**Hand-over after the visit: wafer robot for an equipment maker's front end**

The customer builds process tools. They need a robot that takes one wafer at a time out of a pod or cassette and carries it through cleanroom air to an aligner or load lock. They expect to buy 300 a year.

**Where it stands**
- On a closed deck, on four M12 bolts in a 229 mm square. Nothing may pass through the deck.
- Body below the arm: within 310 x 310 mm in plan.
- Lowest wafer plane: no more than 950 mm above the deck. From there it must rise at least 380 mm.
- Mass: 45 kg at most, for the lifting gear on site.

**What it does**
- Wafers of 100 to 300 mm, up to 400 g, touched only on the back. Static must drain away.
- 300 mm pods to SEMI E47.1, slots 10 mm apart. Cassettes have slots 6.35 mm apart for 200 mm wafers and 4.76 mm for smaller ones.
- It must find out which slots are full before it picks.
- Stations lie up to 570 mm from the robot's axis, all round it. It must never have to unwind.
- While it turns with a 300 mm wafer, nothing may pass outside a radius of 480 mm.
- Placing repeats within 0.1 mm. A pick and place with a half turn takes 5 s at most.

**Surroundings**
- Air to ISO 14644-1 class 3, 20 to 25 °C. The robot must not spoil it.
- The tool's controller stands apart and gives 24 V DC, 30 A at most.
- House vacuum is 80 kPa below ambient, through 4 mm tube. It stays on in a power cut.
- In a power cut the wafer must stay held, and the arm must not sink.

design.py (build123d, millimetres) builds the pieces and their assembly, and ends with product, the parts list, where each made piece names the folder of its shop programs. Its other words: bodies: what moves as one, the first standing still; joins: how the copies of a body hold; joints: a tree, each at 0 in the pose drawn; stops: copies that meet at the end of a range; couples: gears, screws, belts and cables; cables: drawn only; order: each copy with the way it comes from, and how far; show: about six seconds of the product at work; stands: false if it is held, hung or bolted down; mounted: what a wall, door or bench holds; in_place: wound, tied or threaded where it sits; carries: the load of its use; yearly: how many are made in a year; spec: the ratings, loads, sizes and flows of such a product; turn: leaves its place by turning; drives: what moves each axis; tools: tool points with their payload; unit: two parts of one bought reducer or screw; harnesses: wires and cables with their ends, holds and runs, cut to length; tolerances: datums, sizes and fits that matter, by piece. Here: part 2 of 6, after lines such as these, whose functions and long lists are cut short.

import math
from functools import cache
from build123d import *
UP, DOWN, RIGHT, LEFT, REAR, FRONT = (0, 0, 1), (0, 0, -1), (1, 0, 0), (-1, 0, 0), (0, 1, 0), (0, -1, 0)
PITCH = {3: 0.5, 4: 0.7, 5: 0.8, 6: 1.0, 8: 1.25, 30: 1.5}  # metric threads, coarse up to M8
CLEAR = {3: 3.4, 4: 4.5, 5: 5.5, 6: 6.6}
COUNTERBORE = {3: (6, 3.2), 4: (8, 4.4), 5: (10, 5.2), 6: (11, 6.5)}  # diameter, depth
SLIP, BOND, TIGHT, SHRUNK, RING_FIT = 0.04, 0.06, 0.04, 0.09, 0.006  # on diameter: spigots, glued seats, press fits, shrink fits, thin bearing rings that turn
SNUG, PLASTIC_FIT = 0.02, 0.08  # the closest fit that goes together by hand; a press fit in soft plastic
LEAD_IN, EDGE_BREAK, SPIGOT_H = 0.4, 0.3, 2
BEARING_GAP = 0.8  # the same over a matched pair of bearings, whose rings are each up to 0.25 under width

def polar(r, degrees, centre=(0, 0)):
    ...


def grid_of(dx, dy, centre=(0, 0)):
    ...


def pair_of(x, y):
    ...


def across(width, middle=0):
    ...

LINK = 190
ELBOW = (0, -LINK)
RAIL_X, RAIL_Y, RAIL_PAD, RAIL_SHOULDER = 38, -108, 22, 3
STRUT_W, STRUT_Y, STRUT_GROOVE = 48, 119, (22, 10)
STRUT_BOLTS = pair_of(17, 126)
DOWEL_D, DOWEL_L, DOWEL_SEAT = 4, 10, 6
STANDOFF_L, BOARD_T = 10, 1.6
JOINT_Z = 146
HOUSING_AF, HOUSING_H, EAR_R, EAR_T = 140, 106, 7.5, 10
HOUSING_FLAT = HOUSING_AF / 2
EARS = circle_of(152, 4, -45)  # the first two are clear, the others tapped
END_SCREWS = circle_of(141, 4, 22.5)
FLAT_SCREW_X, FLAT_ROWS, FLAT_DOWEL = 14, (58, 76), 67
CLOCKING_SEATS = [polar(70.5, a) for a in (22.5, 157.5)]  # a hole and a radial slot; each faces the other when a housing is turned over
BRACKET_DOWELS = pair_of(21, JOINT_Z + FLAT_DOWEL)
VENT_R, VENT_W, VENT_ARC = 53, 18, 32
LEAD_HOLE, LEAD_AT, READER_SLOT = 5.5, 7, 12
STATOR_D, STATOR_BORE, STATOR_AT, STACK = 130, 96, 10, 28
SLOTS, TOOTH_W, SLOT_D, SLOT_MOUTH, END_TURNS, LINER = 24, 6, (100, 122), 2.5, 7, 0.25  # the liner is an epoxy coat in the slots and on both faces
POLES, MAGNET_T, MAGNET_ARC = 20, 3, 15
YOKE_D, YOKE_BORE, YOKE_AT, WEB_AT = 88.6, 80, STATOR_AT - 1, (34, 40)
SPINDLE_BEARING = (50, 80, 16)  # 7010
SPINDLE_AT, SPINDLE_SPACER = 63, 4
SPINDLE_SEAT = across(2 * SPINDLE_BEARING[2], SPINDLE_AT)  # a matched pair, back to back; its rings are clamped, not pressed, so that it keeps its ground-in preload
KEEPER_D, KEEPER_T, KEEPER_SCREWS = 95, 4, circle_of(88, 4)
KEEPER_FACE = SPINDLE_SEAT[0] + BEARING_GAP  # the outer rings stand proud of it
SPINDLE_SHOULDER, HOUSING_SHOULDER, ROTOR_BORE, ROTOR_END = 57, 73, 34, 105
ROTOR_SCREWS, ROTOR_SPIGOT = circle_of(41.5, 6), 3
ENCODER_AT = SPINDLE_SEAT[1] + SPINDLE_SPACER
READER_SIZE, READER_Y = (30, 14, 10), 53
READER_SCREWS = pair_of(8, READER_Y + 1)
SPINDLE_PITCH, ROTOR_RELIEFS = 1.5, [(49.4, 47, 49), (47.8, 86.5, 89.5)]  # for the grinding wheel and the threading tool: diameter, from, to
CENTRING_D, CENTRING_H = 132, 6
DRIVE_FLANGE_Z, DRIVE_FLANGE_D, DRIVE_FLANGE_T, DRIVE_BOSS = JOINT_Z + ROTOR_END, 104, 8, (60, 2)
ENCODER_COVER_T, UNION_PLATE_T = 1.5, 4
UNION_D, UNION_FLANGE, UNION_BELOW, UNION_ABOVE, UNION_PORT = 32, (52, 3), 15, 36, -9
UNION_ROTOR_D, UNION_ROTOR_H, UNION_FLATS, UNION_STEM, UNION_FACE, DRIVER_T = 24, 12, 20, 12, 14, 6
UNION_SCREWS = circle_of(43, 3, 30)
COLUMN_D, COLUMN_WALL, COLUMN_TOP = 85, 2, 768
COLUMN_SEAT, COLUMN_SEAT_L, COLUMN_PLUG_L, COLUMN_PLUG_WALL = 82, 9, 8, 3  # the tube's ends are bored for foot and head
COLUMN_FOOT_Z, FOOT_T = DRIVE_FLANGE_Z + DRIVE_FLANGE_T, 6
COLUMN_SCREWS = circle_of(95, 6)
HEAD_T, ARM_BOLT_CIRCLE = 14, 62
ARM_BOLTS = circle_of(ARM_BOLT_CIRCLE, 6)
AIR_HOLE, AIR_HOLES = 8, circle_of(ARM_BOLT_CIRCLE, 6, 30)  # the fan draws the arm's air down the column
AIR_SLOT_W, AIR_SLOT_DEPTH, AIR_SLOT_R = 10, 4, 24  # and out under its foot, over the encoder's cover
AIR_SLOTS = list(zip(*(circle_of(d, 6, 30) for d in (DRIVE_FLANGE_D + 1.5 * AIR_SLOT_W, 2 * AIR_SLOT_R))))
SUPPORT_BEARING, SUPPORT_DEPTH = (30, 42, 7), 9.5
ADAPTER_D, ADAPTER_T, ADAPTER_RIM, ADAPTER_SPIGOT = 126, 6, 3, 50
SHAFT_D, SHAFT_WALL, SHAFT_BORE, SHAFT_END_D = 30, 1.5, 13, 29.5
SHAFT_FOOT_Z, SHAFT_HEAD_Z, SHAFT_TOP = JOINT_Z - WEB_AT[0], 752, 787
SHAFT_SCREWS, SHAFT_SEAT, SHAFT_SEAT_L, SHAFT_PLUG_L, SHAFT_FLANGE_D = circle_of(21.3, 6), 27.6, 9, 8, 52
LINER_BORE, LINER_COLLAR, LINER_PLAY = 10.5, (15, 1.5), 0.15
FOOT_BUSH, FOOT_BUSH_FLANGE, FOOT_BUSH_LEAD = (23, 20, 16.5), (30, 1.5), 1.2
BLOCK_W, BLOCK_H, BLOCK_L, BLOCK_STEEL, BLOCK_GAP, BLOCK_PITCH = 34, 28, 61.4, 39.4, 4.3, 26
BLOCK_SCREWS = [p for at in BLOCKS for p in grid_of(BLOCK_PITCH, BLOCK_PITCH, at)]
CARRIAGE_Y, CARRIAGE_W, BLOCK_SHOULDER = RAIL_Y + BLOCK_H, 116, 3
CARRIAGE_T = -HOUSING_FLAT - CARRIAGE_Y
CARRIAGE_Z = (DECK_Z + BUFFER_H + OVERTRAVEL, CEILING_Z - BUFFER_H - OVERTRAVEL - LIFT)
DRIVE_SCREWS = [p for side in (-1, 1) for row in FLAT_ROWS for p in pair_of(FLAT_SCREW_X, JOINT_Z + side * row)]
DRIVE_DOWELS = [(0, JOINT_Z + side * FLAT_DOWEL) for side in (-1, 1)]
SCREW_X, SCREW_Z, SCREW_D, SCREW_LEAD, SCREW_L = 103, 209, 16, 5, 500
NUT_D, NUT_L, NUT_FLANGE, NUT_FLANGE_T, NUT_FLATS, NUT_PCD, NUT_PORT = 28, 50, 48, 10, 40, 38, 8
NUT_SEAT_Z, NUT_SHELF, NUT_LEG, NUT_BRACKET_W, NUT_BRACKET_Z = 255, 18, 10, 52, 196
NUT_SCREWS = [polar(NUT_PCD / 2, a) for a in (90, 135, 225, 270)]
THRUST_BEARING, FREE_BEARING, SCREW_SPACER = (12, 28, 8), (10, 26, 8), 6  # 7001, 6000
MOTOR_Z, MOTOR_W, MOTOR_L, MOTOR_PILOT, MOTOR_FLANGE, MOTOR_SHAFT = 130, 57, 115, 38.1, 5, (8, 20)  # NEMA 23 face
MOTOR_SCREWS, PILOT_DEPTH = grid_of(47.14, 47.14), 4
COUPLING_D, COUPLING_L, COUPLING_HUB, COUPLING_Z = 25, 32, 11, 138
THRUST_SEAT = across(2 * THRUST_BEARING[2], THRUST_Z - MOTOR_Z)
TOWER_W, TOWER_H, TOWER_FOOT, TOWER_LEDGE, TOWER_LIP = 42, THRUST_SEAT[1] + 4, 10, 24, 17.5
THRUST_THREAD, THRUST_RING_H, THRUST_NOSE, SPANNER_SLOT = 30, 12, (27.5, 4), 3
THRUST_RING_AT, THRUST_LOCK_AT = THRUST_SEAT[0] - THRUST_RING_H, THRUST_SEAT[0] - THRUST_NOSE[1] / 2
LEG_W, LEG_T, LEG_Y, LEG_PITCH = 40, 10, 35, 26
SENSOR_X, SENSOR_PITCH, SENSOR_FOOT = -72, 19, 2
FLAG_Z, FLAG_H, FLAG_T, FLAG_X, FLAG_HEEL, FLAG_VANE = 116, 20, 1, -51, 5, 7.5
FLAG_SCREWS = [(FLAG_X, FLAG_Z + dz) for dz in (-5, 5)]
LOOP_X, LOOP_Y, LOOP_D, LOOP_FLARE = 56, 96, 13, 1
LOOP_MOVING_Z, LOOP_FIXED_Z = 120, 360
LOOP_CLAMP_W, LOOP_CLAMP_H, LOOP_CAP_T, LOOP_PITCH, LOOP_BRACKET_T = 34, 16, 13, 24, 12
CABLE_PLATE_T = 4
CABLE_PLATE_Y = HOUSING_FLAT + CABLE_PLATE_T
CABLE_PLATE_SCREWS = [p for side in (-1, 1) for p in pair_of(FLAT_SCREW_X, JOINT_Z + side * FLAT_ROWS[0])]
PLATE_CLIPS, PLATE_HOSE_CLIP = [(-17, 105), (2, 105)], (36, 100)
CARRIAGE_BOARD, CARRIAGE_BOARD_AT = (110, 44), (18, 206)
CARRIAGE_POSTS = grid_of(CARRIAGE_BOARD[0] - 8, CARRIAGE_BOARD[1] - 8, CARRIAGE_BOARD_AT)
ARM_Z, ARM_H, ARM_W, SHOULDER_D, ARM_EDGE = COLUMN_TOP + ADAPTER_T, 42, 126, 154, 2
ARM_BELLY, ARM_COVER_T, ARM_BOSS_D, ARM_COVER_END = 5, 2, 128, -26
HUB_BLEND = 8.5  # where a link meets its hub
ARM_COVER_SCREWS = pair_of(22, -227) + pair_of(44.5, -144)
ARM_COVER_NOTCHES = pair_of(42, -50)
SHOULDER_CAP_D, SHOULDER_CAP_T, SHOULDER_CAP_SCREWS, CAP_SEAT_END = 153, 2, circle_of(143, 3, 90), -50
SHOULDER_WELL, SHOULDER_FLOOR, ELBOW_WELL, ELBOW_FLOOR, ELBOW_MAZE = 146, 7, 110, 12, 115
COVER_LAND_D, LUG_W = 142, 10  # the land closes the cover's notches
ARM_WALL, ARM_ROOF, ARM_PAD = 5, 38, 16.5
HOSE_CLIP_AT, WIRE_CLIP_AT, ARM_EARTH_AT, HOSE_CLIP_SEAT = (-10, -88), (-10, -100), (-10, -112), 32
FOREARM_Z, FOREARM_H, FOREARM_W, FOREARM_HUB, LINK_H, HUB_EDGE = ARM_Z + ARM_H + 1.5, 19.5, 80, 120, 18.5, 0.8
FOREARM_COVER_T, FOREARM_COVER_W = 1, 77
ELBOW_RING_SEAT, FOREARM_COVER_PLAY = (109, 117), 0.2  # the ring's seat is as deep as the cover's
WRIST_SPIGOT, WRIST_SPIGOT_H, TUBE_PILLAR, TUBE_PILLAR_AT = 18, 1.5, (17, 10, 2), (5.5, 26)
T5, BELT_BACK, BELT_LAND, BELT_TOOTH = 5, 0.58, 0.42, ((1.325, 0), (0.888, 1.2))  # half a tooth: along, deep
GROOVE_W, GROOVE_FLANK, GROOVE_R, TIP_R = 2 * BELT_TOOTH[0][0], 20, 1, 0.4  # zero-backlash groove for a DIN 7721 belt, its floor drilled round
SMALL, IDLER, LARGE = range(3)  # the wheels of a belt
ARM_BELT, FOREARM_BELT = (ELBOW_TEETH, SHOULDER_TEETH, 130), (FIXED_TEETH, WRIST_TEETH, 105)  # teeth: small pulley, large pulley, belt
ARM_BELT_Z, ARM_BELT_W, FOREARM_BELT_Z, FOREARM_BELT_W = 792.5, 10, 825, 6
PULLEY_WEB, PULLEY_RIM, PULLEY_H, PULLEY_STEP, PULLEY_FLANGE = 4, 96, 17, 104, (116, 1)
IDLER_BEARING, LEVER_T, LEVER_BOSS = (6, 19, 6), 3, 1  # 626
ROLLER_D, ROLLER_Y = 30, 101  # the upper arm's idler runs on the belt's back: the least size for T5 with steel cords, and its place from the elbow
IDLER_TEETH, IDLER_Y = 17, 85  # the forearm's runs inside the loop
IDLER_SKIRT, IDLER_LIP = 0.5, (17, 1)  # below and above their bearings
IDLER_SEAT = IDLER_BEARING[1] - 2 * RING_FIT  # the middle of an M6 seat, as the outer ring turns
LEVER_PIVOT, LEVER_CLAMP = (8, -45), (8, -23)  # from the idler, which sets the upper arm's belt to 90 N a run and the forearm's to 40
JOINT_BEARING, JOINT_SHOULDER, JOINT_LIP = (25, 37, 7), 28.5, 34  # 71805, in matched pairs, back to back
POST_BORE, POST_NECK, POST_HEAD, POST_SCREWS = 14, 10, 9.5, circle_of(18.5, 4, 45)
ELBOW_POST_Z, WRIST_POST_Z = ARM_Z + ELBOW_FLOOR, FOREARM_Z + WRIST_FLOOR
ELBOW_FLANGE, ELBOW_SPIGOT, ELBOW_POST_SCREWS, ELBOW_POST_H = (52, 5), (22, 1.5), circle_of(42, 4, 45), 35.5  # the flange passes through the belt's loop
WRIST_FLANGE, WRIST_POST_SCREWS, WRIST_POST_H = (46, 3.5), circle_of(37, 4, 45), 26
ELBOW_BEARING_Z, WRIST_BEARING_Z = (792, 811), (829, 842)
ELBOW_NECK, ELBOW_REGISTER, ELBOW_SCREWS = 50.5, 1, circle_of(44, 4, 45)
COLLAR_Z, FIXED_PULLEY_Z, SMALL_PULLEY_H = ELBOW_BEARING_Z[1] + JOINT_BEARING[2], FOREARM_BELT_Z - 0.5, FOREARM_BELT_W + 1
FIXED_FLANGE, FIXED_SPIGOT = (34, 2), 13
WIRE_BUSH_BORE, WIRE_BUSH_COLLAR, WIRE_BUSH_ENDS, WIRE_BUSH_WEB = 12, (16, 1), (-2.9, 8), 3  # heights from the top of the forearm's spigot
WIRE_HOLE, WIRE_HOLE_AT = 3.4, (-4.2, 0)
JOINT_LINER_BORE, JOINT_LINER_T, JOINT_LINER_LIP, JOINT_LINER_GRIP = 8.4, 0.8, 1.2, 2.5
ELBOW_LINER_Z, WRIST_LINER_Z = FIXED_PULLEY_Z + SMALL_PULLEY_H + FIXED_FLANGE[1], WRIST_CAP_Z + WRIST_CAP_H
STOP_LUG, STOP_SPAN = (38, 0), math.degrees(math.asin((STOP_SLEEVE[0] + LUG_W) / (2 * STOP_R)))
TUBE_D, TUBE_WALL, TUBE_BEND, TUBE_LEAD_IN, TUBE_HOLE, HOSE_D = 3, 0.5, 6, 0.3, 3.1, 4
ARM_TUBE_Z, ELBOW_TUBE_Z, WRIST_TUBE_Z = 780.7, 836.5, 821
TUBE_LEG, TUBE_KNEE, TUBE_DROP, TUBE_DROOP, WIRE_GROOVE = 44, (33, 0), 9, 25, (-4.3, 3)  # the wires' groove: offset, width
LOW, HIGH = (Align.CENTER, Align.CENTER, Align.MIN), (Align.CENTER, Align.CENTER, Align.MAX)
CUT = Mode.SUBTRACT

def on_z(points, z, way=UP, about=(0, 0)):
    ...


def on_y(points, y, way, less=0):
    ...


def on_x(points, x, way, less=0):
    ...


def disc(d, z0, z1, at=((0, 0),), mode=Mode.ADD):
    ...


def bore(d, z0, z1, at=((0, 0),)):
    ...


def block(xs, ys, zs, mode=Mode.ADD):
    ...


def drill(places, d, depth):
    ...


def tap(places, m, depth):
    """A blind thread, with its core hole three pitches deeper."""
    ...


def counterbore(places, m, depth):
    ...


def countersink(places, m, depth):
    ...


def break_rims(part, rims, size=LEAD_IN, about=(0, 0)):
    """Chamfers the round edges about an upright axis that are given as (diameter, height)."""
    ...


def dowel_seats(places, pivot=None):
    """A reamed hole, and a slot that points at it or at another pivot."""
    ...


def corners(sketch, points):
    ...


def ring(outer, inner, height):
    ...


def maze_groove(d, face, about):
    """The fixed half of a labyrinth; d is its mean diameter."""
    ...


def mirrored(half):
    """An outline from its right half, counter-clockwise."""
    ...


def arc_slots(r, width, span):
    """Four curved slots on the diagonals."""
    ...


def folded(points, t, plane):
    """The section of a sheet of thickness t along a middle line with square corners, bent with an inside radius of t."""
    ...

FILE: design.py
def make_lift_housing():
    """The motor's pilot and the seat of the screw's thrust bearings are one stepped bore; the window opens on the coupling."""
    mouth, ledge = THRUST_SEAT
    with BuildPart() as housing:
        with BuildSketch() as foot:
            Rectangle(MOTOR_W - 1, 2 * LEG_Y + LEG_T)
            chamfer(foot.vertices(), 8)
        extrude(amount=TOWER_FOOT)
        with BuildSketch():
            RectangleRounded(TOWER_W, TOWER_W, 5)
        extrude(amount=TOWER_H)
        bore(MOTOR_PILOT, 0, PILOT_DEPTH)
        bore(COUPLING_D + 7, 0, THRUST_RING_AT)
        bore(THRUST_THREAD, 0, mouth - 2 * PITCH[THRUST_THREAD])
        bore(THRUST_THREAD - PITCH[THRUST_THREAD], 0, mouth)
        bore(THRUST_BEARING[1], 0, ledge)
        bore(TOWER_LEDGE, 0, ledge + 1)
        bore(TOWER_LIP, 0, TOWER_H)  # a gap seal round the screw's spacer
        break_rims(housing, [(MOTOR_PILOT, 0)])
        with BuildSketch(Plane.YZ):
            with Locations((0, COUPLING_Z + COUPLING_L / 2 - MOTOR_Z + 3)):
                RectangleRounded(24, COUPLING_L, 5.5)
        extrude(amount=TOWER_W, mode=CUT)
        drill(on_x([(0, THRUST_LOCK_AT)], TOWER_W / 2, RIGHT), 3, TOWER_W / 2)  # a set screw locks the thrust ring by its nose
        bore(4, 0, TOWER_FOOT, MOTOR_SCREWS)
        bore(CLEAR[4], 0, TOWER_FOOT, grid_of(LEG_PITCH, 2 * LEG_Y))
    return housing.part


def make_thrust_ring():
    """Threaded M30 x 1.5; its nose presses the thrust bearings' outer rings against the housing's ledge."""
    shoulder = THRUST_RING_H - THRUST_NOSE[1]
    with BuildPart() as piece:
        disc(THRUST_THREAD, 0, shoulder)
        break_rims(piece, [(THRUST_THREAD, 0), (THRUST_THREAD, shoulder)], 1)
        disc(THRUST_NOSE[0], 0, THRUST_RING_H)
        bore(TOWER_LEDGE, 0, THRUST_RING_H)
        block(across(THRUST_THREAD), across(SPANNER_SLOT), (0, 2), CUT)
    return piece.part


def make_screw_spacer():
    return ring(SCREW_D + 0.5, THRUST_BEARING[0] + 0.1, SCREW_SPACER)


def make_carriage_plate():
    foot, top = CARRIAGE_Z
    with BuildPart() as plate:
        block(across(CARRIAGE_W), (-BLOCK_SHOULDER, CARRIAGE_T), (0, top - foot))
        chamfer(plate.edges().filter_by(Axis.Y), 1)
        block((-CARRIAGE_W, RAIL_X + BLOCK_W / 2), (-BLOCK_SHOULDER, 0), (0, top - foot), CUT)  # leaves a shoulder for the datum rail's blocks
        with BuildSketch(*on_y([(0, JOINT_Z)], 0, FRONT, foot)):
            RectangleRounded(64, 76, 12)
        extrude(amount=-CARRIAGE_T, mode=CUT)
        counterbore(on_y(BLOCK_SCREWS, CARRIAGE_T, REAR, foot), 4, CARRIAGE_T)
        counterbore(on_y(DRIVE_SCREWS, 0, FRONT, foot), 5, CARRIAGE_T)
        dowel_seats(on_y(DRIVE_DOWELS, CARRIAGE_T, REAR, foot))
        tap(on_y(FLAG_SCREWS, CARRIAGE_T, REAR, foot), 3, 6)
    return plate.part


def make_nut_bracket():
    """Dowelled and bolted to the upper motor housing; the ball nut slides into its fork from the side."""
    top, axis = NUT_SEAT_Z - NUT_BRACKET_Z, SCREW_X - HOUSING_FLAT
    with BuildPart() as bracket:
        with BuildSketch(Plane.XZ) as side:
            Polygon((0, 0), (NUT_LEG, 0), (NUT_LEG, top - NUT_SHELF), (axis + 8, top - NUT_SHELF), (axis + 8, top), (0, top), align=None)
            fillet(corners(side, [(NUT_LEG, top - NUT_SHELF)]), 4)
        extrude(amount=NUT_BRACKET_W / 2, both=True)
        with BuildSketch(Plane.XY.offset(top)):
            with Locations((axis + NUT_D / 2, 0)):
                SlotCenterToCenter(NUT_D, NUT_D + 1)
        extrude(amount=-NUT_SHELF, mode=CUT)
        drill(on_z(NUT_SCREWS, top, about=(axis, 0)), 5, NUT_SHELF)
        counterbore(on_x(DRIVE_SCREWS[4:], NUT_LEG, RIGHT, NUT_BRACKET_Z), 5, NUT_LEG)
        dowel_seats(on_x(BRACKET_DOWELS, 0, LEFT, NUT_BRACKET_Z))
    return bracket.part


def make_limit_flag():
    with BuildPart() as flag:
        extrude(folded([(FLAG_HEEL, FLAG_T / 2), (SENSOR_X - FLAG_X, FLAG_T / 2), (SENSOR_X - FLAG_X, -FLAG_VANE)], FLAG_T, Plane.XY), amount=FLAG_H / 2, both=True)
        drill(on_y([(0, z) for _, z in FLAG_SCREWS], 0, FRONT, FLAG_Z), CLEAR[3], FLAG_T)
    return flag.part


# Rotary drive

def make_motor_housing():
    """One of two alike: stator at the joint, a bearing pair in the middle, the encoder in the outer recess."""
    flat_screws = [p for row in FLAT_ROWS for p in pair_of(FLAT_SCREW_X, row)]
    with BuildPart() as housing:
        with BuildSketch():
            RegularPolygon(HOUSING_FLAT, 8, major_radius=False, rotation=22.5)
        extrude(amount=HOUSING_H)
        with BuildSketch() as flange:
            RegularPolygon(HOUSING_FLAT, 8, major_radius=False, rotation=22.5)
            for turn in (45, -45):
                SlotCenterToCenter(2 * math.hypot(*EARS[0]), 2 * EAR_R, rotation=turn)
            fillet([v for v in flange.vertices() if math.hypot(v.X, v.Y) < HOUSING_FLAT + 1], 5)
        extrude(amount=EAR_T)
        bore(CENTRING_D, 0, CENTRING_H / 2 + 0.05)
        bore(STATOR_D, 0, STATOR_AT + STACK)
        bore(STATOR_D - 4, 0, KEEPER_FACE)
        bore(SPINDLE_BEARING[1], *SPINDLE_SEAT)
        bore(HOUSING_SHOULDER, 0, HOUSING_H)
        bore(STATOR_D, ENCODER_AT, HOUSING_H)
        break_rims(housing, [(CENTRING_D, 0), (STATOR_D, CENTRING_H / 2 + 0.05), (SPINDLE_BEARING[1], KEEPER_FACE)])
        extrude(Pos(0, 0, KEEPER_FACE) * arc_slots(VENT_R, VENT_W, VENT_ARC), amount=ENCODER_AT - KEEPER_FACE, dir=UP, mode=CUT)
        bore(CLEAR[5], 0, EAR_T, EARS[:2])
        bore(5, 0, EAR_T, EARS[2:])
        tap(on_z(END_SCREWS, HOUSING_H), 4, 10)
        tap(on_z(READER_SCREWS, ENCODER_AT), 3, 6)
        tap(on_z(KEEPER_SCREWS, KEEPER_FACE, DOWN), 3, 8)
        tap(on_y(flat_screws, -HOUSING_FLAT, FRONT) + on_y(flat_screws[:2], HOUSING_FLAT, REAR) + on_x(flat_screws, HOUSING_FLAT, RIGHT), 5, 13.5)
        drill(on_y([(0, FLAT_DOWEL)], -HOUSING_FLAT, FRONT) + on_x(BRACKET_DOWELS, HOUSING_FLAT, RIGHT, JOINT_Z), DOWEL_D, 7)
        dowel_seats(on_z(CLOCKING_SEATS, 0, DOWN), Location())  # a dowel across the joint brings the two housings' flats into one plane
        drill(on_y([(0, LEAD_AT)], HOUSING_FLAT, REAR), LEAD_HOLE, 8)  # the winding's leads
        drill(on_y([(-x, JOINT_Z - z) for x, z in PLATE_CLIPS], HOUSING_FLAT, REAR), CLEAR[4], 2.5)  # the tips of the cable plate's clip screws
        block(across(READER_SLOT), (READER_Y, HOUSING_FLAT), (ENCODER_AT + 1, HOUSING_H), CUT)  # the reader's cable
    return housing.part


def make_bearing_keeper():
    """Presses the spindle bearings' outer rings against the housing's shoulder."""
    with BuildPart() as keeper:
        add(ring(KEEPER_D, SPINDLE_BEARING[1] - 6, KEEPER_T))
        bore(CLEAR[3], 0, KEEPER_T, KEEPER_SCREWS)
    return keeper.part


def make_spindle_spacer():
    return ring(SPINDLE_SHOULDER, SPINDLE_BEARING[0] + 0.1, SPINDLE_SPACER)


def make_centring_ring():
    outside = CENTRING_D - SNUG
    with BuildPart() as piece:
        add(ring(outside, CENTRING_D - 8, CENTRING_H))
        break_rims(piece, [(outside, 0), (outside, CENTRING_H)])
    return piece.part


def stator_slots(inset):
    """The rooms between parallel teeth, less the liner."""
    with BuildSketch() as slots:
        Circle(SLOT_D[1] / 2 - inset)
        Circle(SLOT_D[0] / 2 + inset, mode=CUT)
        with PolarLocations(sum(SLOT_D) / 4, SLOTS):
            Rectangle(SLOT_D[1] - SLOT_D[0], TOOTH_W + 2 * inset, mode=CUT)
    return slots.sketch


def make_stator_stack():
    with BuildPart() as stack:
        with BuildSketch():
            Circle((STATOR_D - BOND) / 2)
            Circle(STATOR_BORE / 2, mode=CUT)
            add(stator_slots(0), mode=CUT)
            with PolarLocations(SLOT_D[0] / 2, SLOTS, 180 / SLOTS):
                Rectangle(2 * (SLOT_D[0] - STATOR_BORE), SLOT_MOUTH, mode=CUT)
        extrude(amount=STACK)
    return stack.part


def make_stator_winding():
    """Three phases in star, a coil round each tooth."""
    with BuildPart() as winding:
        for z in (-END_TURNS, STACK):
            disc(SLOT_D[1] + 1, z, z + END_TURNS)
        bore(SLOT_D[0] - 1, -END_TURNS, STACK + END_TURNS)
        ends = winding.edges().filter_by(GeomType.CIRCLE).group_by(Axis.Z)
        fillet(ends[0] + ends[-1], 4)
        extrude(stator_slots(LINER), amount=STACK)
    return winding.part


def make_rotor_shaft():
    """One of two alike: a cup for the magnets on a hollow shaft, tapped at both ends."""
    journal, lip = SPINDLE_BEARING[0], STATOR_AT + STACK
    with BuildPart() as shaft:
        disc(YOKE_D, YOKE_AT, WEB_AT[1])
        disc(YOKE_D + MAGNET_T, lip, WEB_AT[1])
        disc(SPINDLE_SHOULDER, WEB_AT[1], SPINDLE_SEAT[0])
        disc(journal, WEB_AT[1], ROTOR_END)  # its end is threaded M50 x 1.5
        for d, start, end in ROTOR_RELIEFS:
            bore(SPINDLE_SHOULDER, start, end)
            disc(d, start, end)
        break_rims(shaft, [(journal, ROTOR_END)], 1)
        bore(YOKE_BORE, YOKE_AT, WEB_AT[0])
        bore(ROTOR_BORE, YOKE_AT, ROTOR_END)
        break_rims(shaft, [(ROTOR_BORE, ROTOR_END), (ROTOR_BORE, WEB_AT[0]), (YOKE_D, YOKE_AT)])
        tap(on_z(ROTOR_SCREWS, ROTOR_END) + on_z(ROTOR_SCREWS, WEB_AT[0], DOWN), 4, 7.5)
    return shaft.part


def end_sheet(t, opening):
    with BuildPart() as sheet:
        with BuildSketch() as outline:
            RegularPolygon(HOUSING_FLAT - 0.3, 8, major_radius=False, rotation=22.5)
            fillet(outline.vertices(), 3)
            Circle(opening / 2, mode=CUT)
        extrude(amount=t)
        bore(CLEAR[4], 0, t, END_SCREWS)
    return sheet.part


def make_encoder_cover():
    return end_sheet(ENCODER_COVER_T, DRIVE_FLANGE_D + 2)


def make_union_plate():
    with BuildPart() as plate:
        add(end_sheet(UNION_PLATE_T, UNION_D + 0.5))
        bore(3, 0, UNION_PLATE_T, UNION_SCREWS)
    return plate.part


def union_flats(play):
    with BuildSketch() as flats:
        Circle((UNION_ROTOR_D + play) / 2)
        Rectangle(2 * UNION_ROTOR_D, UNION_FLATS + play, mode=Mode.INTERSECT)
    return flats.sketch


def make_union_driver():
    """Turns the union's rotor by its flats, with play for run-out."""
    with BuildPart() as driver:
        disc(ROTOR_BORE - BOND, 0, DRIVER_T)
        break_rims(driver, [(ROTOR_BORE, 0), (ROTOR_BORE, DRIVER_T)])
        extrude(union_flats(0.2), amount=DRIVER_T, mode=CUT)
    return driver.part


def make_drive_flange():
    top = DRIVE_FLANGE_T + DRIVE_BOSS[1]
    with BuildPart() as flange:
        disc(DRIVE_FLANGE_D, 0, DRIVE_FLANGE_T)
        disc(DRIVE_BOSS[0] - SLIP, 0, top)
        disc(ROTOR_BORE - SLIP, -ROTOR_SPIGOT, 0)
        bore(SHAFT_D + 1.5, -ROTOR_SPIGOT, top)
        break_rims(flange, [(DRIVE_BOSS[0], top), (ROTOR_BORE, -ROTOR_SPIGOT)])
        bore(CLEAR[4], 0, top, ROTOR_SCREWS)
        bore(4, 0, top, COLUMN_SCREWS)
        with BuildSketch(Plane.XY.offset(DRIVE_FLANGE_T - AIR_SLOT_DEPTH)):
            for mouth, root in AIR_SLOTS:
                SlotCenterPoint(mouth, root, AIR_SLOT_W)
        extrude(amount=top, mode=CUT)
    return flange.part


def make_column_foot():
    top = FOOT_T + COLUMN_PLUG_L
    with BuildPart() as foot:
        disc(DRIVE_FLANGE_D, 0, FOOT_T)
        disc(COLUMN_SEAT - BOND, 0, top)
        bore(DRIVE_BOSS[0], 0, top)
        bore(COLUMN_SEAT - 2 * COLUMN_PLUG_WALL, FOOT_T / 2, top)
        break_rims(foot, [(COLUMN_SEAT, top), (DRIVE_BOSS[0], 0)])
        bore(CLEAR[4], 0, FOOT_T, COLUMN_SCREWS)
    return foot.part


def seated_tube(d, wall, length, seat, foot, head):
    """Bored at both ends for the plugs that are TIG welded into it."""
    with BuildPart() as tube:
        add(ring(d, d - 2 * wall, length))
        bore(seat, 0, foot)
        bore(seat, length - head, length)
    return tube.part


def make_column_tube():
    """It stands on the foot's flange, and the head stops on the floor of its seat."""
    return seated_tube(COLUMN_D, COLUMN_WALL, COLUMN_TOP - COLUMN_FOOT_Z - FOOT_T, COLUMN_SEAT, COLUMN_SEAT_L, HEAD_T)


def make_column_head():
    with BuildPart() as head:
        add(ring(COLUMN_SEAT - BOND, SUPPORT_BEARING[1] - 3, HEAD_T))
        bore(SUPPORT_BEARING[1], HEAD_T - SUPPORT_DEPTH, HEAD_T)
        break_rims(head, [(SUPPORT_BEARING[1], HEAD_T)])
        break_rims(head, [(COLUMN_SEAT, 0)], LEAD_IN / 2)
        bore(5, 0, HEAD_T, ARM_BOLTS)
        bore(AIR_HOLE, 0, HEAD_T, AIR_HOLES)
    return head.part


def make_inner_shaft_foot():
    top = FOOT_BUSH[2] - FOOT_BUSH_FLANGE[1] - ROTOR_SPIGOT  # the bush lines the whole bore
    with BuildPart() as foot:
        disc(SHAFT_FLANGE_D, 0, FOOT_T)
        disc(ROTOR_BORE - SLIP, -ROTOR_SPIGOT, 0)
        disc(SHAFT_SEAT - BOND, 0, top)
        bore(FOOT_BUSH[0], -ROTOR_SPIGOT, top)
        break_rims(foot, [(SHAFT_SEAT, top), (FOOT_BUSH[0], top), (ROTOR_BORE, -ROTOR_SPIGOT), (FOOT_BUSH[0], -ROTOR_SPIGOT)])
        bore(CLEAR[4], 0, FOOT_T, ROTOR_SCREWS)
    return foot.part


def make_inner_shaft_tube():
    return seated_tube(SHAFT_D, SHAFT_WALL, SHAFT_HEAD_Z - SHAFT_FOOT_Z - FOOT_T, SHAFT_SEAT, SHAFT_SEAT_L, SHAFT_SEAT_L)


def make_inner_shaft_head():
    journal, top = COLUMN_TOP - SHAFT_HEAD_Z, SHAFT_TOP - SHAFT_HEAD_Z
    with BuildPart() as head:
        disc(SHAFT_SEAT - BOND, -SHAFT_PLUG_L, 0)
        disc(SHAFT_D + RING_FIT, 0, journal)
        disc(SHAFT_END_D - SLIP, 0, top)
        bore(SHAFT_BORE, -SHAFT_PLUG_L, top)
        drill(on_z([(0, 0)], top), *LINER_COLLAR)
        break_rims(head, [(SHAFT_SEAT, -SHAFT_PLUG_L), (SHAFT_END_D, top), (SHAFT_BORE, -SHAFT_PLUG_L)])
        break_rims(head, [(SHAFT_D, journal)], LEAD_IN / 2)
        tap(on_z(SHAFT_SCREWS, top), 4, 7.5)
    return head.part


def make_hose_liner():
    """Hose and wires turn in it with the arm. The shoulder pulley traps its collar; heights from the shaft's end."""
    foot, top = SHAFT_HEAD_Z - SHAFT_PLUG_L - SHAFT_TOP, PULLEY_WEB
    with BuildPart() as liner:
        disc(SHAFT_BORE - LINER_PLAY, foot, top)
        disc(LINER_COLLAR[0] - LINER_PLAY, -LINER_COLLAR[1], -LINER_PLAY)
        bore(LINER_BORE, foot, top)
        break_rims(liner, [(LINER_BORE, foot), (LINER_BORE, top)], 0.6)
    return liner.part


# Cable loop

def make_cable_plate():
    """On the rear flats of both motor housings; heights from their joint."""
    face = lambda points: on_y(points, 0, FRONT, JOINT_Z)
    left, right = across(CARRIAGE_BOARD[0] + 2, CARRIAGE_BOARD_AT[0])
    top, foot = CARRIAGE_BOARD_AT[1] + CARRIAGE_BOARD[1] / 2 + 1 - JOINT_Z, -FLAT_ROWS[0] - 10
    knee = LOOP_MOVING_Z - LOOP_CLAMP_H / 2 - 4 - JOINT_Z
    with BuildPart() as plate:
        with BuildSketch(Plane.XZ) as outline:
            Polygon((left, foot), (-left, foot), (right, knee), (right, top), (left, top), align=None)
            Rectangle(26, 36, mode=CUT)  # the windings' leads come out here
            fillet(outline.vertices(), 4)
        extrude(amount=-CABLE_PLATE_T)
        drill(face(CABLE_PLATE_SCREWS), CLEAR[5], CABLE_PLATE_T)
        drill(face(CARRIAGE_POSTS), 3, CABLE_PLATE_T)
        drill(face(PLATE_CLIPS + [PLATE_HOSE_CLIP]), 4, CABLE_PLATE_T)
        drill(face([(x, LOOP_MOVING_Z) for x in across(LOOP_PITCH, LOOP_X)]), 4, CABLE_PLATE_T)
    return plate.part


def make_carriage_board():
    width, height = CARRIAGE_BOARD
    with BuildPart() as board:
        with BuildSketch():
            RectangleRounded(width, height, 2)
        extrude(amount=BOARD_T)
        bore(3.2, 0, BOARD_T, [(x - CARRIAGE_BOARD_AT[0], z - CARRIAGE_BOARD_AT[1]) for x, z in CARRIAGE_POSTS])
    return board.part


def loop_jaw(depth, sunk):
    """Half of a clamp; the cable runs along z through the origin."""
    screws = on_y(pair_of(LOOP_PITCH / 2, 0), depth, REAR)
    with BuildPart() as jaw:
        block(across(LOOP_CLAMP_W), (0, depth), across(LOOP_CLAMP_H))
        bore(LOOP_D, *across(LOOP_CLAMP_H))
        chamfer(jaw.edges().filter_by(GeomType.CIRCLE), LOOP_FLARE)
        drill(screws, CLEAR[4], depth)
        if sunk:
            drill(screws, *COUNTERBORE[4])
    return jaw.part


def make_loop_cap():
    return loop_jaw(LOOP_CAP_T, True)


def make_loop_saddle():
    return loop_jaw(LOOP_Y - CABLE_PLATE_Y, False)


def make_loop_bracket():
    """Holds the loop's fixed end off the rear strut."""
    left, right = across(LOOP_CLAMP_W, -LOOP_X)
    back = STRUT_Y - LOOP_BRACKET_T
    with BuildPart() as bracket:
        with BuildSketch() as plan:
            Polygon((left, LOOP_Y), (right, LOOP_Y), (right + 10, back), (STRUT_W / 2, back), (STRUT_W / 2, STRUT_Y), (left + 16, STRUT_Y), (left, LOOP_Y + 14), align=None)
            fillet(corners(plan, [(right + 10, back)]), 6)
        extrude(amount=LOOP_CLAMP_H / 2, both=True)
        bore(LOOP_D, *across(LOOP_CLAMP_H), [(-LOOP_X, LOOP_Y)])
        chamfer([e for e in bracket.edges().filter_by(GeomType.CIRCLE) if abs(2 * e.radius - LOOP_D) < 0.01], LOOP_FLARE)
        tap(on_y([(x, 0) for x in across(LOOP_PITCH, -LOOP_X)], LOOP_Y, FRONT), 4, 10.5)
        counterbore(on_y([(x, 0) for x, _ in STRUT_BOLTS], back, FRONT), 4, STRUT_Y - back)
    return bracket.part


# Belts. Each runs counter-clockwise round its small pulley at the origin, past the idler, and round its large pulley at (0, LINK).

def pitch_radius(teeth):
    return teeth * T5 / (2 * math.pi)


def belt_course(wheels):
    """For wheels (centre, radius; negative on the belt's back): centre, radius, heading on arrival, wrap angle and the straight that follows."""
    runs = []
    for (a, ra), (b, rb) in zip(wheels, wheels[1:] + wheels[:1]):
        lean = math.asin((rb - ra) / math.dist(a, b))
        runs.append((math.atan2(b[1] - a[1], b[0] - a[0]) - lean, math.dist(a, b) * math.cos(lean)))
    return [(c, r, runs[k - 1][0], (math.copysign(1, r) * (runs[k][0] - runs[k - 1][0])) % math.tau, runs[k][1]) for k, (c, r) in enumerate(wheels)]


@cache
def taut_course(belt):
    """The course with the idler pressed against the belt until it is taut."""
    small, large = pitch_radius(belt[0]), pitch_radius(belt[1])
    y, idler = (ROLLER_Y, -ROLLER_D / 2 - BELT_BACK) if belt == ARM_BELT else (IDLER_Y, pitch_radius(IDLER_TEETH))
    touching, low, high = small + (large - small) * y / LINK - idler, 2, large
    for _ in range(40):
        push = (low + high) / 2
        course = belt_course([((0, 0), small), ((touching + math.copysign(push, idler), y), idler), ((0, LINK), large)])
        low, high = (low, push) if sum(abs(r) * wrap + run for _, r, _, wrap, run in course) > belt[2] * T5 else (push, high)
    return course


def belt_point(course, s, out):
    """The point that lies s along the pitch line, and out toward the belt's back."""
    for (x, y), r, heading, wrap, run in course:
        arc = abs(r) * wrap
        if s <= arc + run + 1e-6:
            heading, on = heading + min(s, arc) / r, max(s - arc, 0)
            return x + (r + out) * math.sin(heading) + on * math.cos(heading), y - (r + out) * math.cos(heading) + on * math.sin(heading)
        s -= arc + run


def idler_at(belt, about=(0, 0)):
    x, y = taut_course(belt)[IDLER][0]
    return x + about[0], y + about[1]


def lever_place(belt, about=(0, 0)):
    """The upper arm's lever points to the elbow, the forearm's to the wrist."""
    return Pos(*idler_at(belt, about)) * Rot(0, 0, 180 * (belt == FOREARM_BELT))

def lever_screws(belt, about=(0, 0)):
    return [tuple((lever_place(belt, about) * Pos(*off)).position)[:2] for off in (LEVER_PIVOT, LEVER_CLAMP)]


def timing_belt(belt, width):
    course = taut_course(belt)
    flank = [(-u, deep) for u, deep in BELT_TOOTH] + list(reversed(BELT_TOOTH))
    with BuildPart() as loop:
        with BuildSketch():
            with BuildLine():
                s = 0
                for _, r, _, wrap, run in course:
                    arc = abs(r) * wrap
                    ThreePointArc(*(belt_point(course, s + part * arc, BELT_BACK) for part in (0, 0.5, 1)))
                    Line(belt_point(course, s + arc, BELT_BACK), belt_point(course, s + arc + run, BELT_BACK))
                    s += arc + run
            make_face()
            Polygon(*(belt_point(course, (k + 0.5) * T5 + u, -BELT_LAND - deep) for k in range(belt[2]) for u, deep in flank), align=None, mode=CUT)
        extrude(amount=width, dir=UP)
    return loop.part


def pulley_teeth(belt, wheel, z):
    """The toothed section of one of a belt's wheels, its grooves in step with the belt."""
    teeth, course = (belt[0], IDLER_TEETH, belt[1])[wheel], taut_course(belt)
    before = sum(abs(r) * wrap + run for _, r, _, wrap, run in course[:wheel])
    _, r, heading, _, _ = course[wheel]
    first = math.degrees(heading + (T5 / 2 - before) % T5 / r) - 90
    apex = (r - BELT_LAND - GROOVE_W / 2 / math.tan(math.radians(GROOVE_FLANK)), 0)
    with BuildSketch() as groove:
        Polygon(apex, polar(T5, -GROOVE_FLANK, apex), polar(T5, GROOVE_FLANK, apex), align=None)
        fillet(groove.vertices().sort_by(Axis.X)[0], GROOVE_R)
    with BuildSketch(Plane.XY.offset(z)) as section:
        with Locations(Rot(0, 0, first)):
            Circle(r - BELT_LAND)
        with PolarLocations(0, teeth, first):
            add(groove.sketch, mode=CUT)
        fillet([v for v in section.vertices() if math.hypot(v.X, v.Y) > r - BELT_LAND - TIP_R], TIP_R)
    return section.sketch


def make_idler_lever():
    swing = math.dist(LEVER_PIVOT, LEVER_CLAMP)
    x, y = LEVER_PIVOT
    with BuildPart() as lever:
        with BuildSketch() as plan:
            Polygon((x - 4.5, y - 4.5), (x + 4.5, y - 4.5), (x + 6.5, y + swing + 2), (5, 5.5), (-7, 5.5), (x - 6.5, y + swing), align=None)
            fillet(plan.vertices(), 4)
            with BuildLine(mode=Mode.PRIVATE):
                arc = CenterArc(LEVER_PIVOT, swing, 83, 14)
            SlotArc(arc, CLEAR[3], mode=CUT)
        extrude(amount=-LEVER_T)
        disc(IDLER_BEARING[0] + 3, 0, LEVER_BOSS)
        bore(IDLER_BEARING[0] - 1, -LEVER_T, LEVER_BOSS)
        bore(CLEAR[3], -LEVER_T, 0, [LEVER_PIVOT])
    return lever.part


def idler_pin(bearings):
    d, top, foot = IDLER_BEARING[0], bearings * IDLER_BEARING[2], -LEVER_T - LEVER_BOSS
    with BuildPart() as pin:
        disc(d - 1 + TIGHT, foot, 0)
        disc(d, 0, top)
        disc(d + 3, top, top + 1.2)
        break_rims(pin, [(d - 1, foot), (d + 3, top + 1.2)], EDGE_BREAK)
    return pin.part


def make_long_idler_pin():
    return idler_pin(2)


def make_short_idler_pin():
    return idler_pin(1)


def idler_wheel(section, bearings):
    """Its bearings are pressed in against the lip; heights from their underside."""
    seat, top = bearings * IDLER_BEARING[2], bearings * IDLER_BEARING[2] + IDLER_LIP[1]
    with BuildPart() as wheel:
        extrude(Pos(0, 0, -IDLER_SKIRT) * section, amount=top + IDLER_SKIRT)
        bore(IDLER_SEAT, -IDLER_SKIRT, seat)
        bore(IDLER_LIP[0], 0, top)
        break_rims(wheel, [(IDLER_BEARING[1], -IDLER_SKIRT)], EDGE_BREAK)
    return wheel.part


def make_upper_arm_idler():
    with BuildSketch() as section:
        Circle(ROLLER_D / 2)
    return idler_wheel(section.sketch, 2)


def make_forearm_idler():
    return idler_wheel(pulley_teeth(FOREARM_BELT, IDLER, 0), 1)


# Upper arm

def make_arm_adapter():
    top = ADAPTER_T + SPIGOT_H
    with BuildPart() as adapter:
        Cone(COLUMN_D / 2 + 1, ADAPTER_D / 2, ADAPTER_T - ADAPTER_RIM, align=LOW)
        disc(ADAPTER_D, ADAPTER_T - ADAPTER_RIM, ADAPTER_T)
        disc(SUPPORT_BEARING[1] - SLIP, -SPIGOT_H, 0)
        disc(ADAPTER_SPIGOT - SLIP, 0, top)
        bore(SUPPORT_BEARING[1] - 4, -SPIGOT_H, top)
        break_rims(adapter, [(SUPPORT_BEARING[1], -SPIGOT_H), (ADAPTER_SPIGOT, top)])
        bore(CLEAR[5], 0, ADAPTER_T, ARM_BOLTS)
        bore(AIR_HOLE, 0, ADAPTER_T, AIR_HOLES)
    return adapter.part


def belly_outline(grow, gap):
    """The upper arm's underside outside the shoulder boss."""
    with BuildSketch() as outline:
        with Locations((0, -LINK / 2)):
            SlotCenterToCenter(LINK, ARM_W + 2 * grow, rotation=90)
        with Locations((0, ARM_COVER_END - gap)):
            Rectangle(SHOULDER_D, SHOULDER_D, align=(Align.CENTER, Align.MIN), mode=CUT)
        Circle(ARM_BOSS_D / 2 + gap, mode=CUT)
        fillet(outline.vertices().group_by(Axis.Y)[-1], 2)
    return outline.sketch


def tube_grooves(y0, y1, tube_z):
    """A round-bottomed seat for a vacuum tube in a link's underside, and a groove for the mapper's wires beside it."""
    seat = TUBE_D + BOND
    block(across(seat), (y0, y1), (0, tube_z), CUT)
    drill(on_y([(0, tube_z)], max(y0, y1), REAR), seat, abs(y1 - y0))
    block(across(WIRE_GROOVE[1], WIRE_GROOVE[0]), (y0, y1), (0, tube_z + TUBE_D / 2), CUT)


def link_outline(width, hub, end):
    """A hub at the origin, blended into a link that is round about y = end."""
    with BuildSketch() as outline:
        SlotCenterPoint((0, end / 2), (0, end), width)
        Circle(hub / 2)
        fillet([v for v in outline.vertices() if abs(abs(v.X) - width / 2) < 0.01 and abs(v.Y) < hub], HUB_BLEND)
    return outline.sketch


def well_outline(d, lugs):
    """A round well with a lug that reaches in from its wall to each of the points."""
    with BuildSketch() as outline:
        Circle(d / 2)
        for lug in lugs:
            SlotCenterPoint(Vector(lug).normalized() * d / 2, lug, LUG_W, mode=CUT)
        offset(amount=-HUB_BLEND)
        offset(amount=HUB_BLEND)
    return outline.sketch


def make_upper_arm():
    inner, pad = ARM_W / 2 - ARM_WALL, lever_screws(ARM_BELT, ELBOW)
    step, tongue, end = -137, 40, -158  # the belt's pocket narrows between the cover screws
    wall = [(tongue, end), (tongue, step), (inner, step), (inner, 0)]
    y = pad[1][1] + 6
    seat = [(tongue, end), (tongue, y), (inner, y), (inner, 0)]  # round the pad of the idler's lever
    with BuildPart() as arm:
        with BuildSketch(Plane.XY.offset(ARM_BELLY)):
            with Locations((0, -LINK / 2)):
                SlotCenterToCenter(LINK, ARM_W, rotation=90)
        extrude(amount=ARM_H - ARM_BELLY)
        chamfer(arm.edges().group_by(Axis.Z)[-1], ARM_EDGE)
        bore(SHOULDER_D, ARM_H - SHOULDER_CAP_T, ARM_H)
        block(across(SHOULDER_D), (CAP_SEAT_END, 0), (ARM_H - SHOULDER_CAP_T, ARM_H), CUT)  # blunts the horns beside the cap
        disc(SHOULDER_D, 0, ARM_BELLY)
        extrude(Plane.XY.offset(ARM_BELLY) * link_outline(ARM_W, SHOULDER_D, -LINK), amount=ARM_H - SHOULDER_CAP_T - ARM_BELLY)
        extrude(belly_outline(0, 0), amount=ARM_BELLY, mode=CUT)
        for right, top in ((wall, ARM_PAD), (seat, ARM_ROOF)):
            with BuildSketch(Plane.XY.offset(ARM_BELLY)) as pocket:
                Polygon(*right, *mirrored(wall)[len(wall):], align=None)
                Circle(COVER_LAND_D / 2, mode=CUT)
                fillet(pocket.vertices(), 6)
            extrude(amount=top - ARM_BELLY, mode=CUT)
        bore(12, ARM_BELLY, ARM_PAD, pad[:1])  # room for the lever's heel
        with BuildSketch(Plane.XY.offset(HOSE_CLIP_SEAT)):
            SlotCenterPoint((Vector(HOSE_CLIP_AT) + Vector(ARM_EARTH_AT)) / 2, HOSE_CLIP_AT, 12)
        extrude(amount=ARM_ROOF - HOSE_CLIP_SEAT)
        extrude(Pos(0, 0, SHOULDER_FLOOR) * well_outline(SHOULDER_WELL, SHOULDER_CAP_SCREWS), amount=ARM_H, mode=CUT)
        bore(ADAPTER_SPIGOT, 0, ARM_H)
        bore(CLEAR[5], 0, SHOULDER_FLOOR, ARM_BOLTS)
        bore(AIR_HOLE, 0, SHOULDER_FLOOR, AIR_HOLES)
        extrude(Pos(*ELBOW, ELBOW_FLOOR) * well_outline(ELBOW_WELL, [STOP_LUG]), amount=ARM_H, mode=CUT)
        maze_groove(ELBOW_MAZE, ARM_H, ELBOW)
        bore(ELBOW_SPIGOT[0], ELBOW_FLOOR - ELBOW_SPIGOT[1] - 0.2, ELBOW_FLOOR, [ELBOW])
        bore(POST_BORE + 1, 0, ELBOW_FLOOR, [ELBOW])
        tube_grooves(-LINK, end + 1, ARM_TUBE_Z - ARM_Z)
        countersink(on_z(ELBOW_POST_SCREWS, ARM_BELLY, DOWN, ELBOW), 4, ELBOW_FLOOR - ARM_BELLY)
        bore(3, 0, ELBOW_FLOOR, ARM_COVER_SCREWS[:2])
        tap(on_z(ARM_COVER_SCREWS[2:], ARM_BELLY, DOWN) + on_z(pad, ARM_PAD, DOWN), 3, 6)
        countersink(on_z(ARM_COVER_SCREWS, ARM_BELLY - ARM_COVER_T, DOWN), 3, ARM_COVER_T)
        tap(on_z([HOSE_CLIP_AT, WIRE_CLIP_AT], HOSE_CLIP_SEAT, DOWN), 4, 6.5)
        tap(on_z([ARM_EARTH_AT], HOSE_CLIP_SEAT, DOWN), 3, 7)
        tap(on_z(SHOULDER_CAP_SCREWS, ARM_H - SHOULDER_CAP_T), 3, 7)
    return arm.part


def make_upper_arm_cover():
    with BuildPart() as sheet:
        extrude(belly_outline(-0.8, 0.4), amount=ARM_COVER_T)
        bore(9, 0, ARM_COVER_T, ARM_COVER_NOTCHES)
        countersink(on_z(ARM_COVER_SCREWS, 0, DOWN), 3, ARM_COVER_T)
    return sheet.part


def make_shoulder_cap():
    with BuildPart() as cap:
        disc(SHOULDER_CAP_D, 0, SHOULDER_CAP_T)
        countersink(on_z(SHOULDER_CAP_SCREWS, SHOULDER_CAP_T), 3, SHOULDER_CAP_T)
    return cap.part


def make_shoulder_pulley():
    """Dished, so that the hose can bend out of the shaft under the cap."""
    with BuildPart() as pulley:
        disc(PULLEY_STEP + SHRUNK, 0, PULLEY_H)
        disc(SHAFT_D + 10, -SPIGOT_H, 0)
        break_rims(pulley, [(PULLEY_STEP, 0)])
        extrude(pulley_teeth(ARM_BELT, LARGE, ARM_BELT_Z - 0.5 - SHAFT_TOP), amount=ARM_BELT_W + 1)
        bore(PULLEY_RIM, PULLEY_WEB, PULLEY_H)
        bore(SHAFT_END_D, -SPIGOT_H, 0)
        bore(SHAFT_BORE, 0, PULLEY_WEB)
        break_rims(pulley, [(SHAFT_BORE, PULLEY_WEB), (PULLEY_RIM, PULLEY_H)], 0.6)
        bore(CLEAR[4], 0, PULLEY_WEB, SHAFT_SCREWS)
    return pulley.part


def make_pulley_flange():
    return ring(PULLEY_FLANGE[0], PULLEY_STEP, PULLEY_FLANGE[1])


# Elbow and forearm

def joint_post(flange, shoulder, height):
    with BuildPart() as post:
        disc(flange[0], 0, flange[1])
        disc(JOINT_SHOULDER, 0, shoulder)
        disc(JOINT_BEARING[0], 0, height)
        bore(POST_BORE, 0, height - POST_HEAD)
        bore(POST_NECK, 0, height)
        break_rims(post, [(JOINT_BEARING[0], height), (POST_NECK, height - POST_HEAD)])
        tap(on_z(POST_SCREWS, height), 3, 6)
    return post.part


def make_elbow_post():
    """The forearm is built and its belt tensioned on it; then it is screwed into the upper arm from below."""
    d, depth = ELBOW_SPIGOT
    with BuildPart() as post:
        add(joint_post(ELBOW_FLANGE, ELBOW_BEARING_Z[0] - ELBOW_POST_Z, ELBOW_POST_H))
        disc(d - SLIP, -depth, 0)
        bore(POST_BORE, -depth, 0)
        break_rims(post, [(d, -depth), (POST_BORE, -depth)])
        bore(4, 0, ELBOW_FLANGE[1], ELBOW_POST_SCREWS)
    return post.part


def make_wrist_post():
    with BuildPart() as post:
        add(joint_post(WRIST_FLANGE, WRIST_BEARING_Z[0] - WRIST_POST_Z, WRIST_POST_H))
        bore(WRIST_SPIGOT, 0, WRIST_SPIGOT_H + WIRE_BUSH_COLLAR[1])
        break_rims(post, [(WRIST_SPIGOT, 0)])
        countersink(on_z(WRIST_POST_SCREWS, WRIST_FLANGE[1]), 3, WRIST_FLANGE[1])
    return post.part


def make_wire_bush():
    """Its web holds the wrist's tube on the axis. The mapper's wires turn up over its rounded lip, and pass beside the tube."""
    (collar, t), (foot, top) = WIRE_BUSH_COLLAR, WIRE_BUSH_ENDS
    with BuildPart() as bush:
        disc(POST_BORE - LINER_PLAY, foot, t)
        disc(POST_BORE + PLASTIC_FIT, t, top)
        disc(collar, LINER_PLAY, t)
        break_rims(bush, [(POST_BORE, top)])
        bore(WIRE_BUSH_BORE, foot, WIRE_BUSH_WEB)
        fillet(bush.edges().filter_by(GeomType.CIRCLE).group_by(SortBy.RADIUS)[0].sort_by(Axis.Z)[0], 0.6)
        bore(TUBE_HOLE, 0, top)
        bore(WIRE_HOLE, 0, top, [WIRE_HOLE_AT])
    return bush.part


def joint_liner(collar, length):
    """Keeps the mapper's wires off a post's neck and off the screws under its collar."""
    with BuildPart() as liner:
        disc(POST_NECK - LINER_PLAY, -length, 0)
        disc(POST_NECK + PLASTIC_FIT, -JOINT_LINER_GRIP, 0)
        disc(collar, 0, JOINT_LINER_T)
        bore(JOINT_LINER_BORE, -length, JOINT_LINER_T)
        fillet(liner.edges().filter_by(GeomType.CIRCLE).group_by(SortBy.RADIUS)[0].sort_by(Axis.Z)[-1], JOINT_LINER_LIP)
        break_rims(liner, [(JOINT_LINER_BORE, -length)])
    return liner.part


def make_elbow_liner():
    return joint_liner(FIXED_FLANGE[0], ELBOW_LINER_Z - ELBOW_POST_Z - ELBOW_POST_H + POST_HEAD + 1)


def make_wrist_liner():
    return joint_liner(JOINT_SHOULDER, WRIST_LINER_Z - WRIST_POST_Z - WRIST_POST_H + POST_HEAD + 1)


def bearing_spacer(heights):
    """Lapped to the measured length of its pulley's lip, within 0.003, so that the pair closes to its ground-in preload, give or take a third."""
    return ring(JOINT_SHOULDER, JOINT_BEARING[0] + 0.1, heights[1] - heights[0] - JOINT_BEARING[2])


def make_elbow_spacer():
    return bearing_spacer(ELBOW_BEARING_Z)


def make_wrist_spacer():
    return bearing_spacer(WRIST_BEARING_Z)


def make_elbow_pulley():
    foot = ELBOW_BEARING_Z[0]
    top = FOREARM_Z + ELBOW_REGISTER - foot
    with BuildPart() as pulley:
        disc(ELBOW_NECK - SLIP, 0, top)
        extrude(pulley_teeth(ARM_BELT, SMALL, 0), amount=ARM_BELT_W + 2)
        bore(JOINT_LIP, 0, top)
        bore(JOINT_BEARING[1] - RING_FIT, 0, JOINT_BEARING[2])
        bore(JOINT_BEARING[1] - RING_FIT, ELBOW_BEARING_Z[1] - foot, top)
        break_rims(pulley, [(JOINT_BEARING[1], 0), (JOINT_BEARING[1], top), (ELBOW_NECK, top)], EDGE_BREAK)
        tap(on_z(ELBOW_SCREWS, top), 3, 7.5)
    return pulley.part


def make_post_collar():
    """Clamps the elbow's inner rings, and is the fixed pulley's seat and lower flange."""
    top = FIXED_PULLEY_Z - COLLAR_Z
    with BuildPart() as collar:
        disc(JOINT_SHOULDER, 0, top)
        disc(FIXED_FLANGE[0], top - 1, top)
        bore(JOINT_BEARING[0] + SLIP, 0, ELBOW_POST_Z + ELBOW_POST_H + BEARING_GAP - COLLAR_Z)
        bore(FIXED_SPIGOT, 0, top)
        bore(CLEAR[3], 0, top, POST_SCREWS)
    return collar.part


def make_fixed_pulley():
    with BuildPart() as pulley:
        extrude(pulley_teeth(FOREARM_BELT, SMALL, 0), amount=SMALL_PULLEY_H)
        disc(FIXED_SPIGOT - SLIP, -SPIGOT_H, 0)
        bore(POST_NECK, -SPIGOT_H, SMALL_PULLEY_H)
        break_rims(pulley, [(FIXED_SPIGOT, -SPIGOT_H)])
        bore(CLEAR[3], 0, SMALL_PULLEY_H, POST_SCREWS)
    return pulley.part


def make_fixed_pulley_flange():
    d, t = FIXED_FLANGE
    with BuildPart() as flange:
        add(ring(d, POST_NECK, t))
        break_rims(flange, [(POST_NECK, t)])
        countersink(on_z(POST_SCREWS, t), 3, t)
    return flange.part


def forearm_cover_outline(grow):
    """From the elbow ring to round the wrist."""
    with BuildSketch() as outline:
        SlotCenterPoint((0, LINK / 2), (0, LINK), FOREARM_COVER_W + 2 * grow)
        Circle(ELBOW_RING_SEAT[1] / 2 + FOREARM_COVER_PLAY - 2 * grow, mode=CUT)
    return outline.sketch
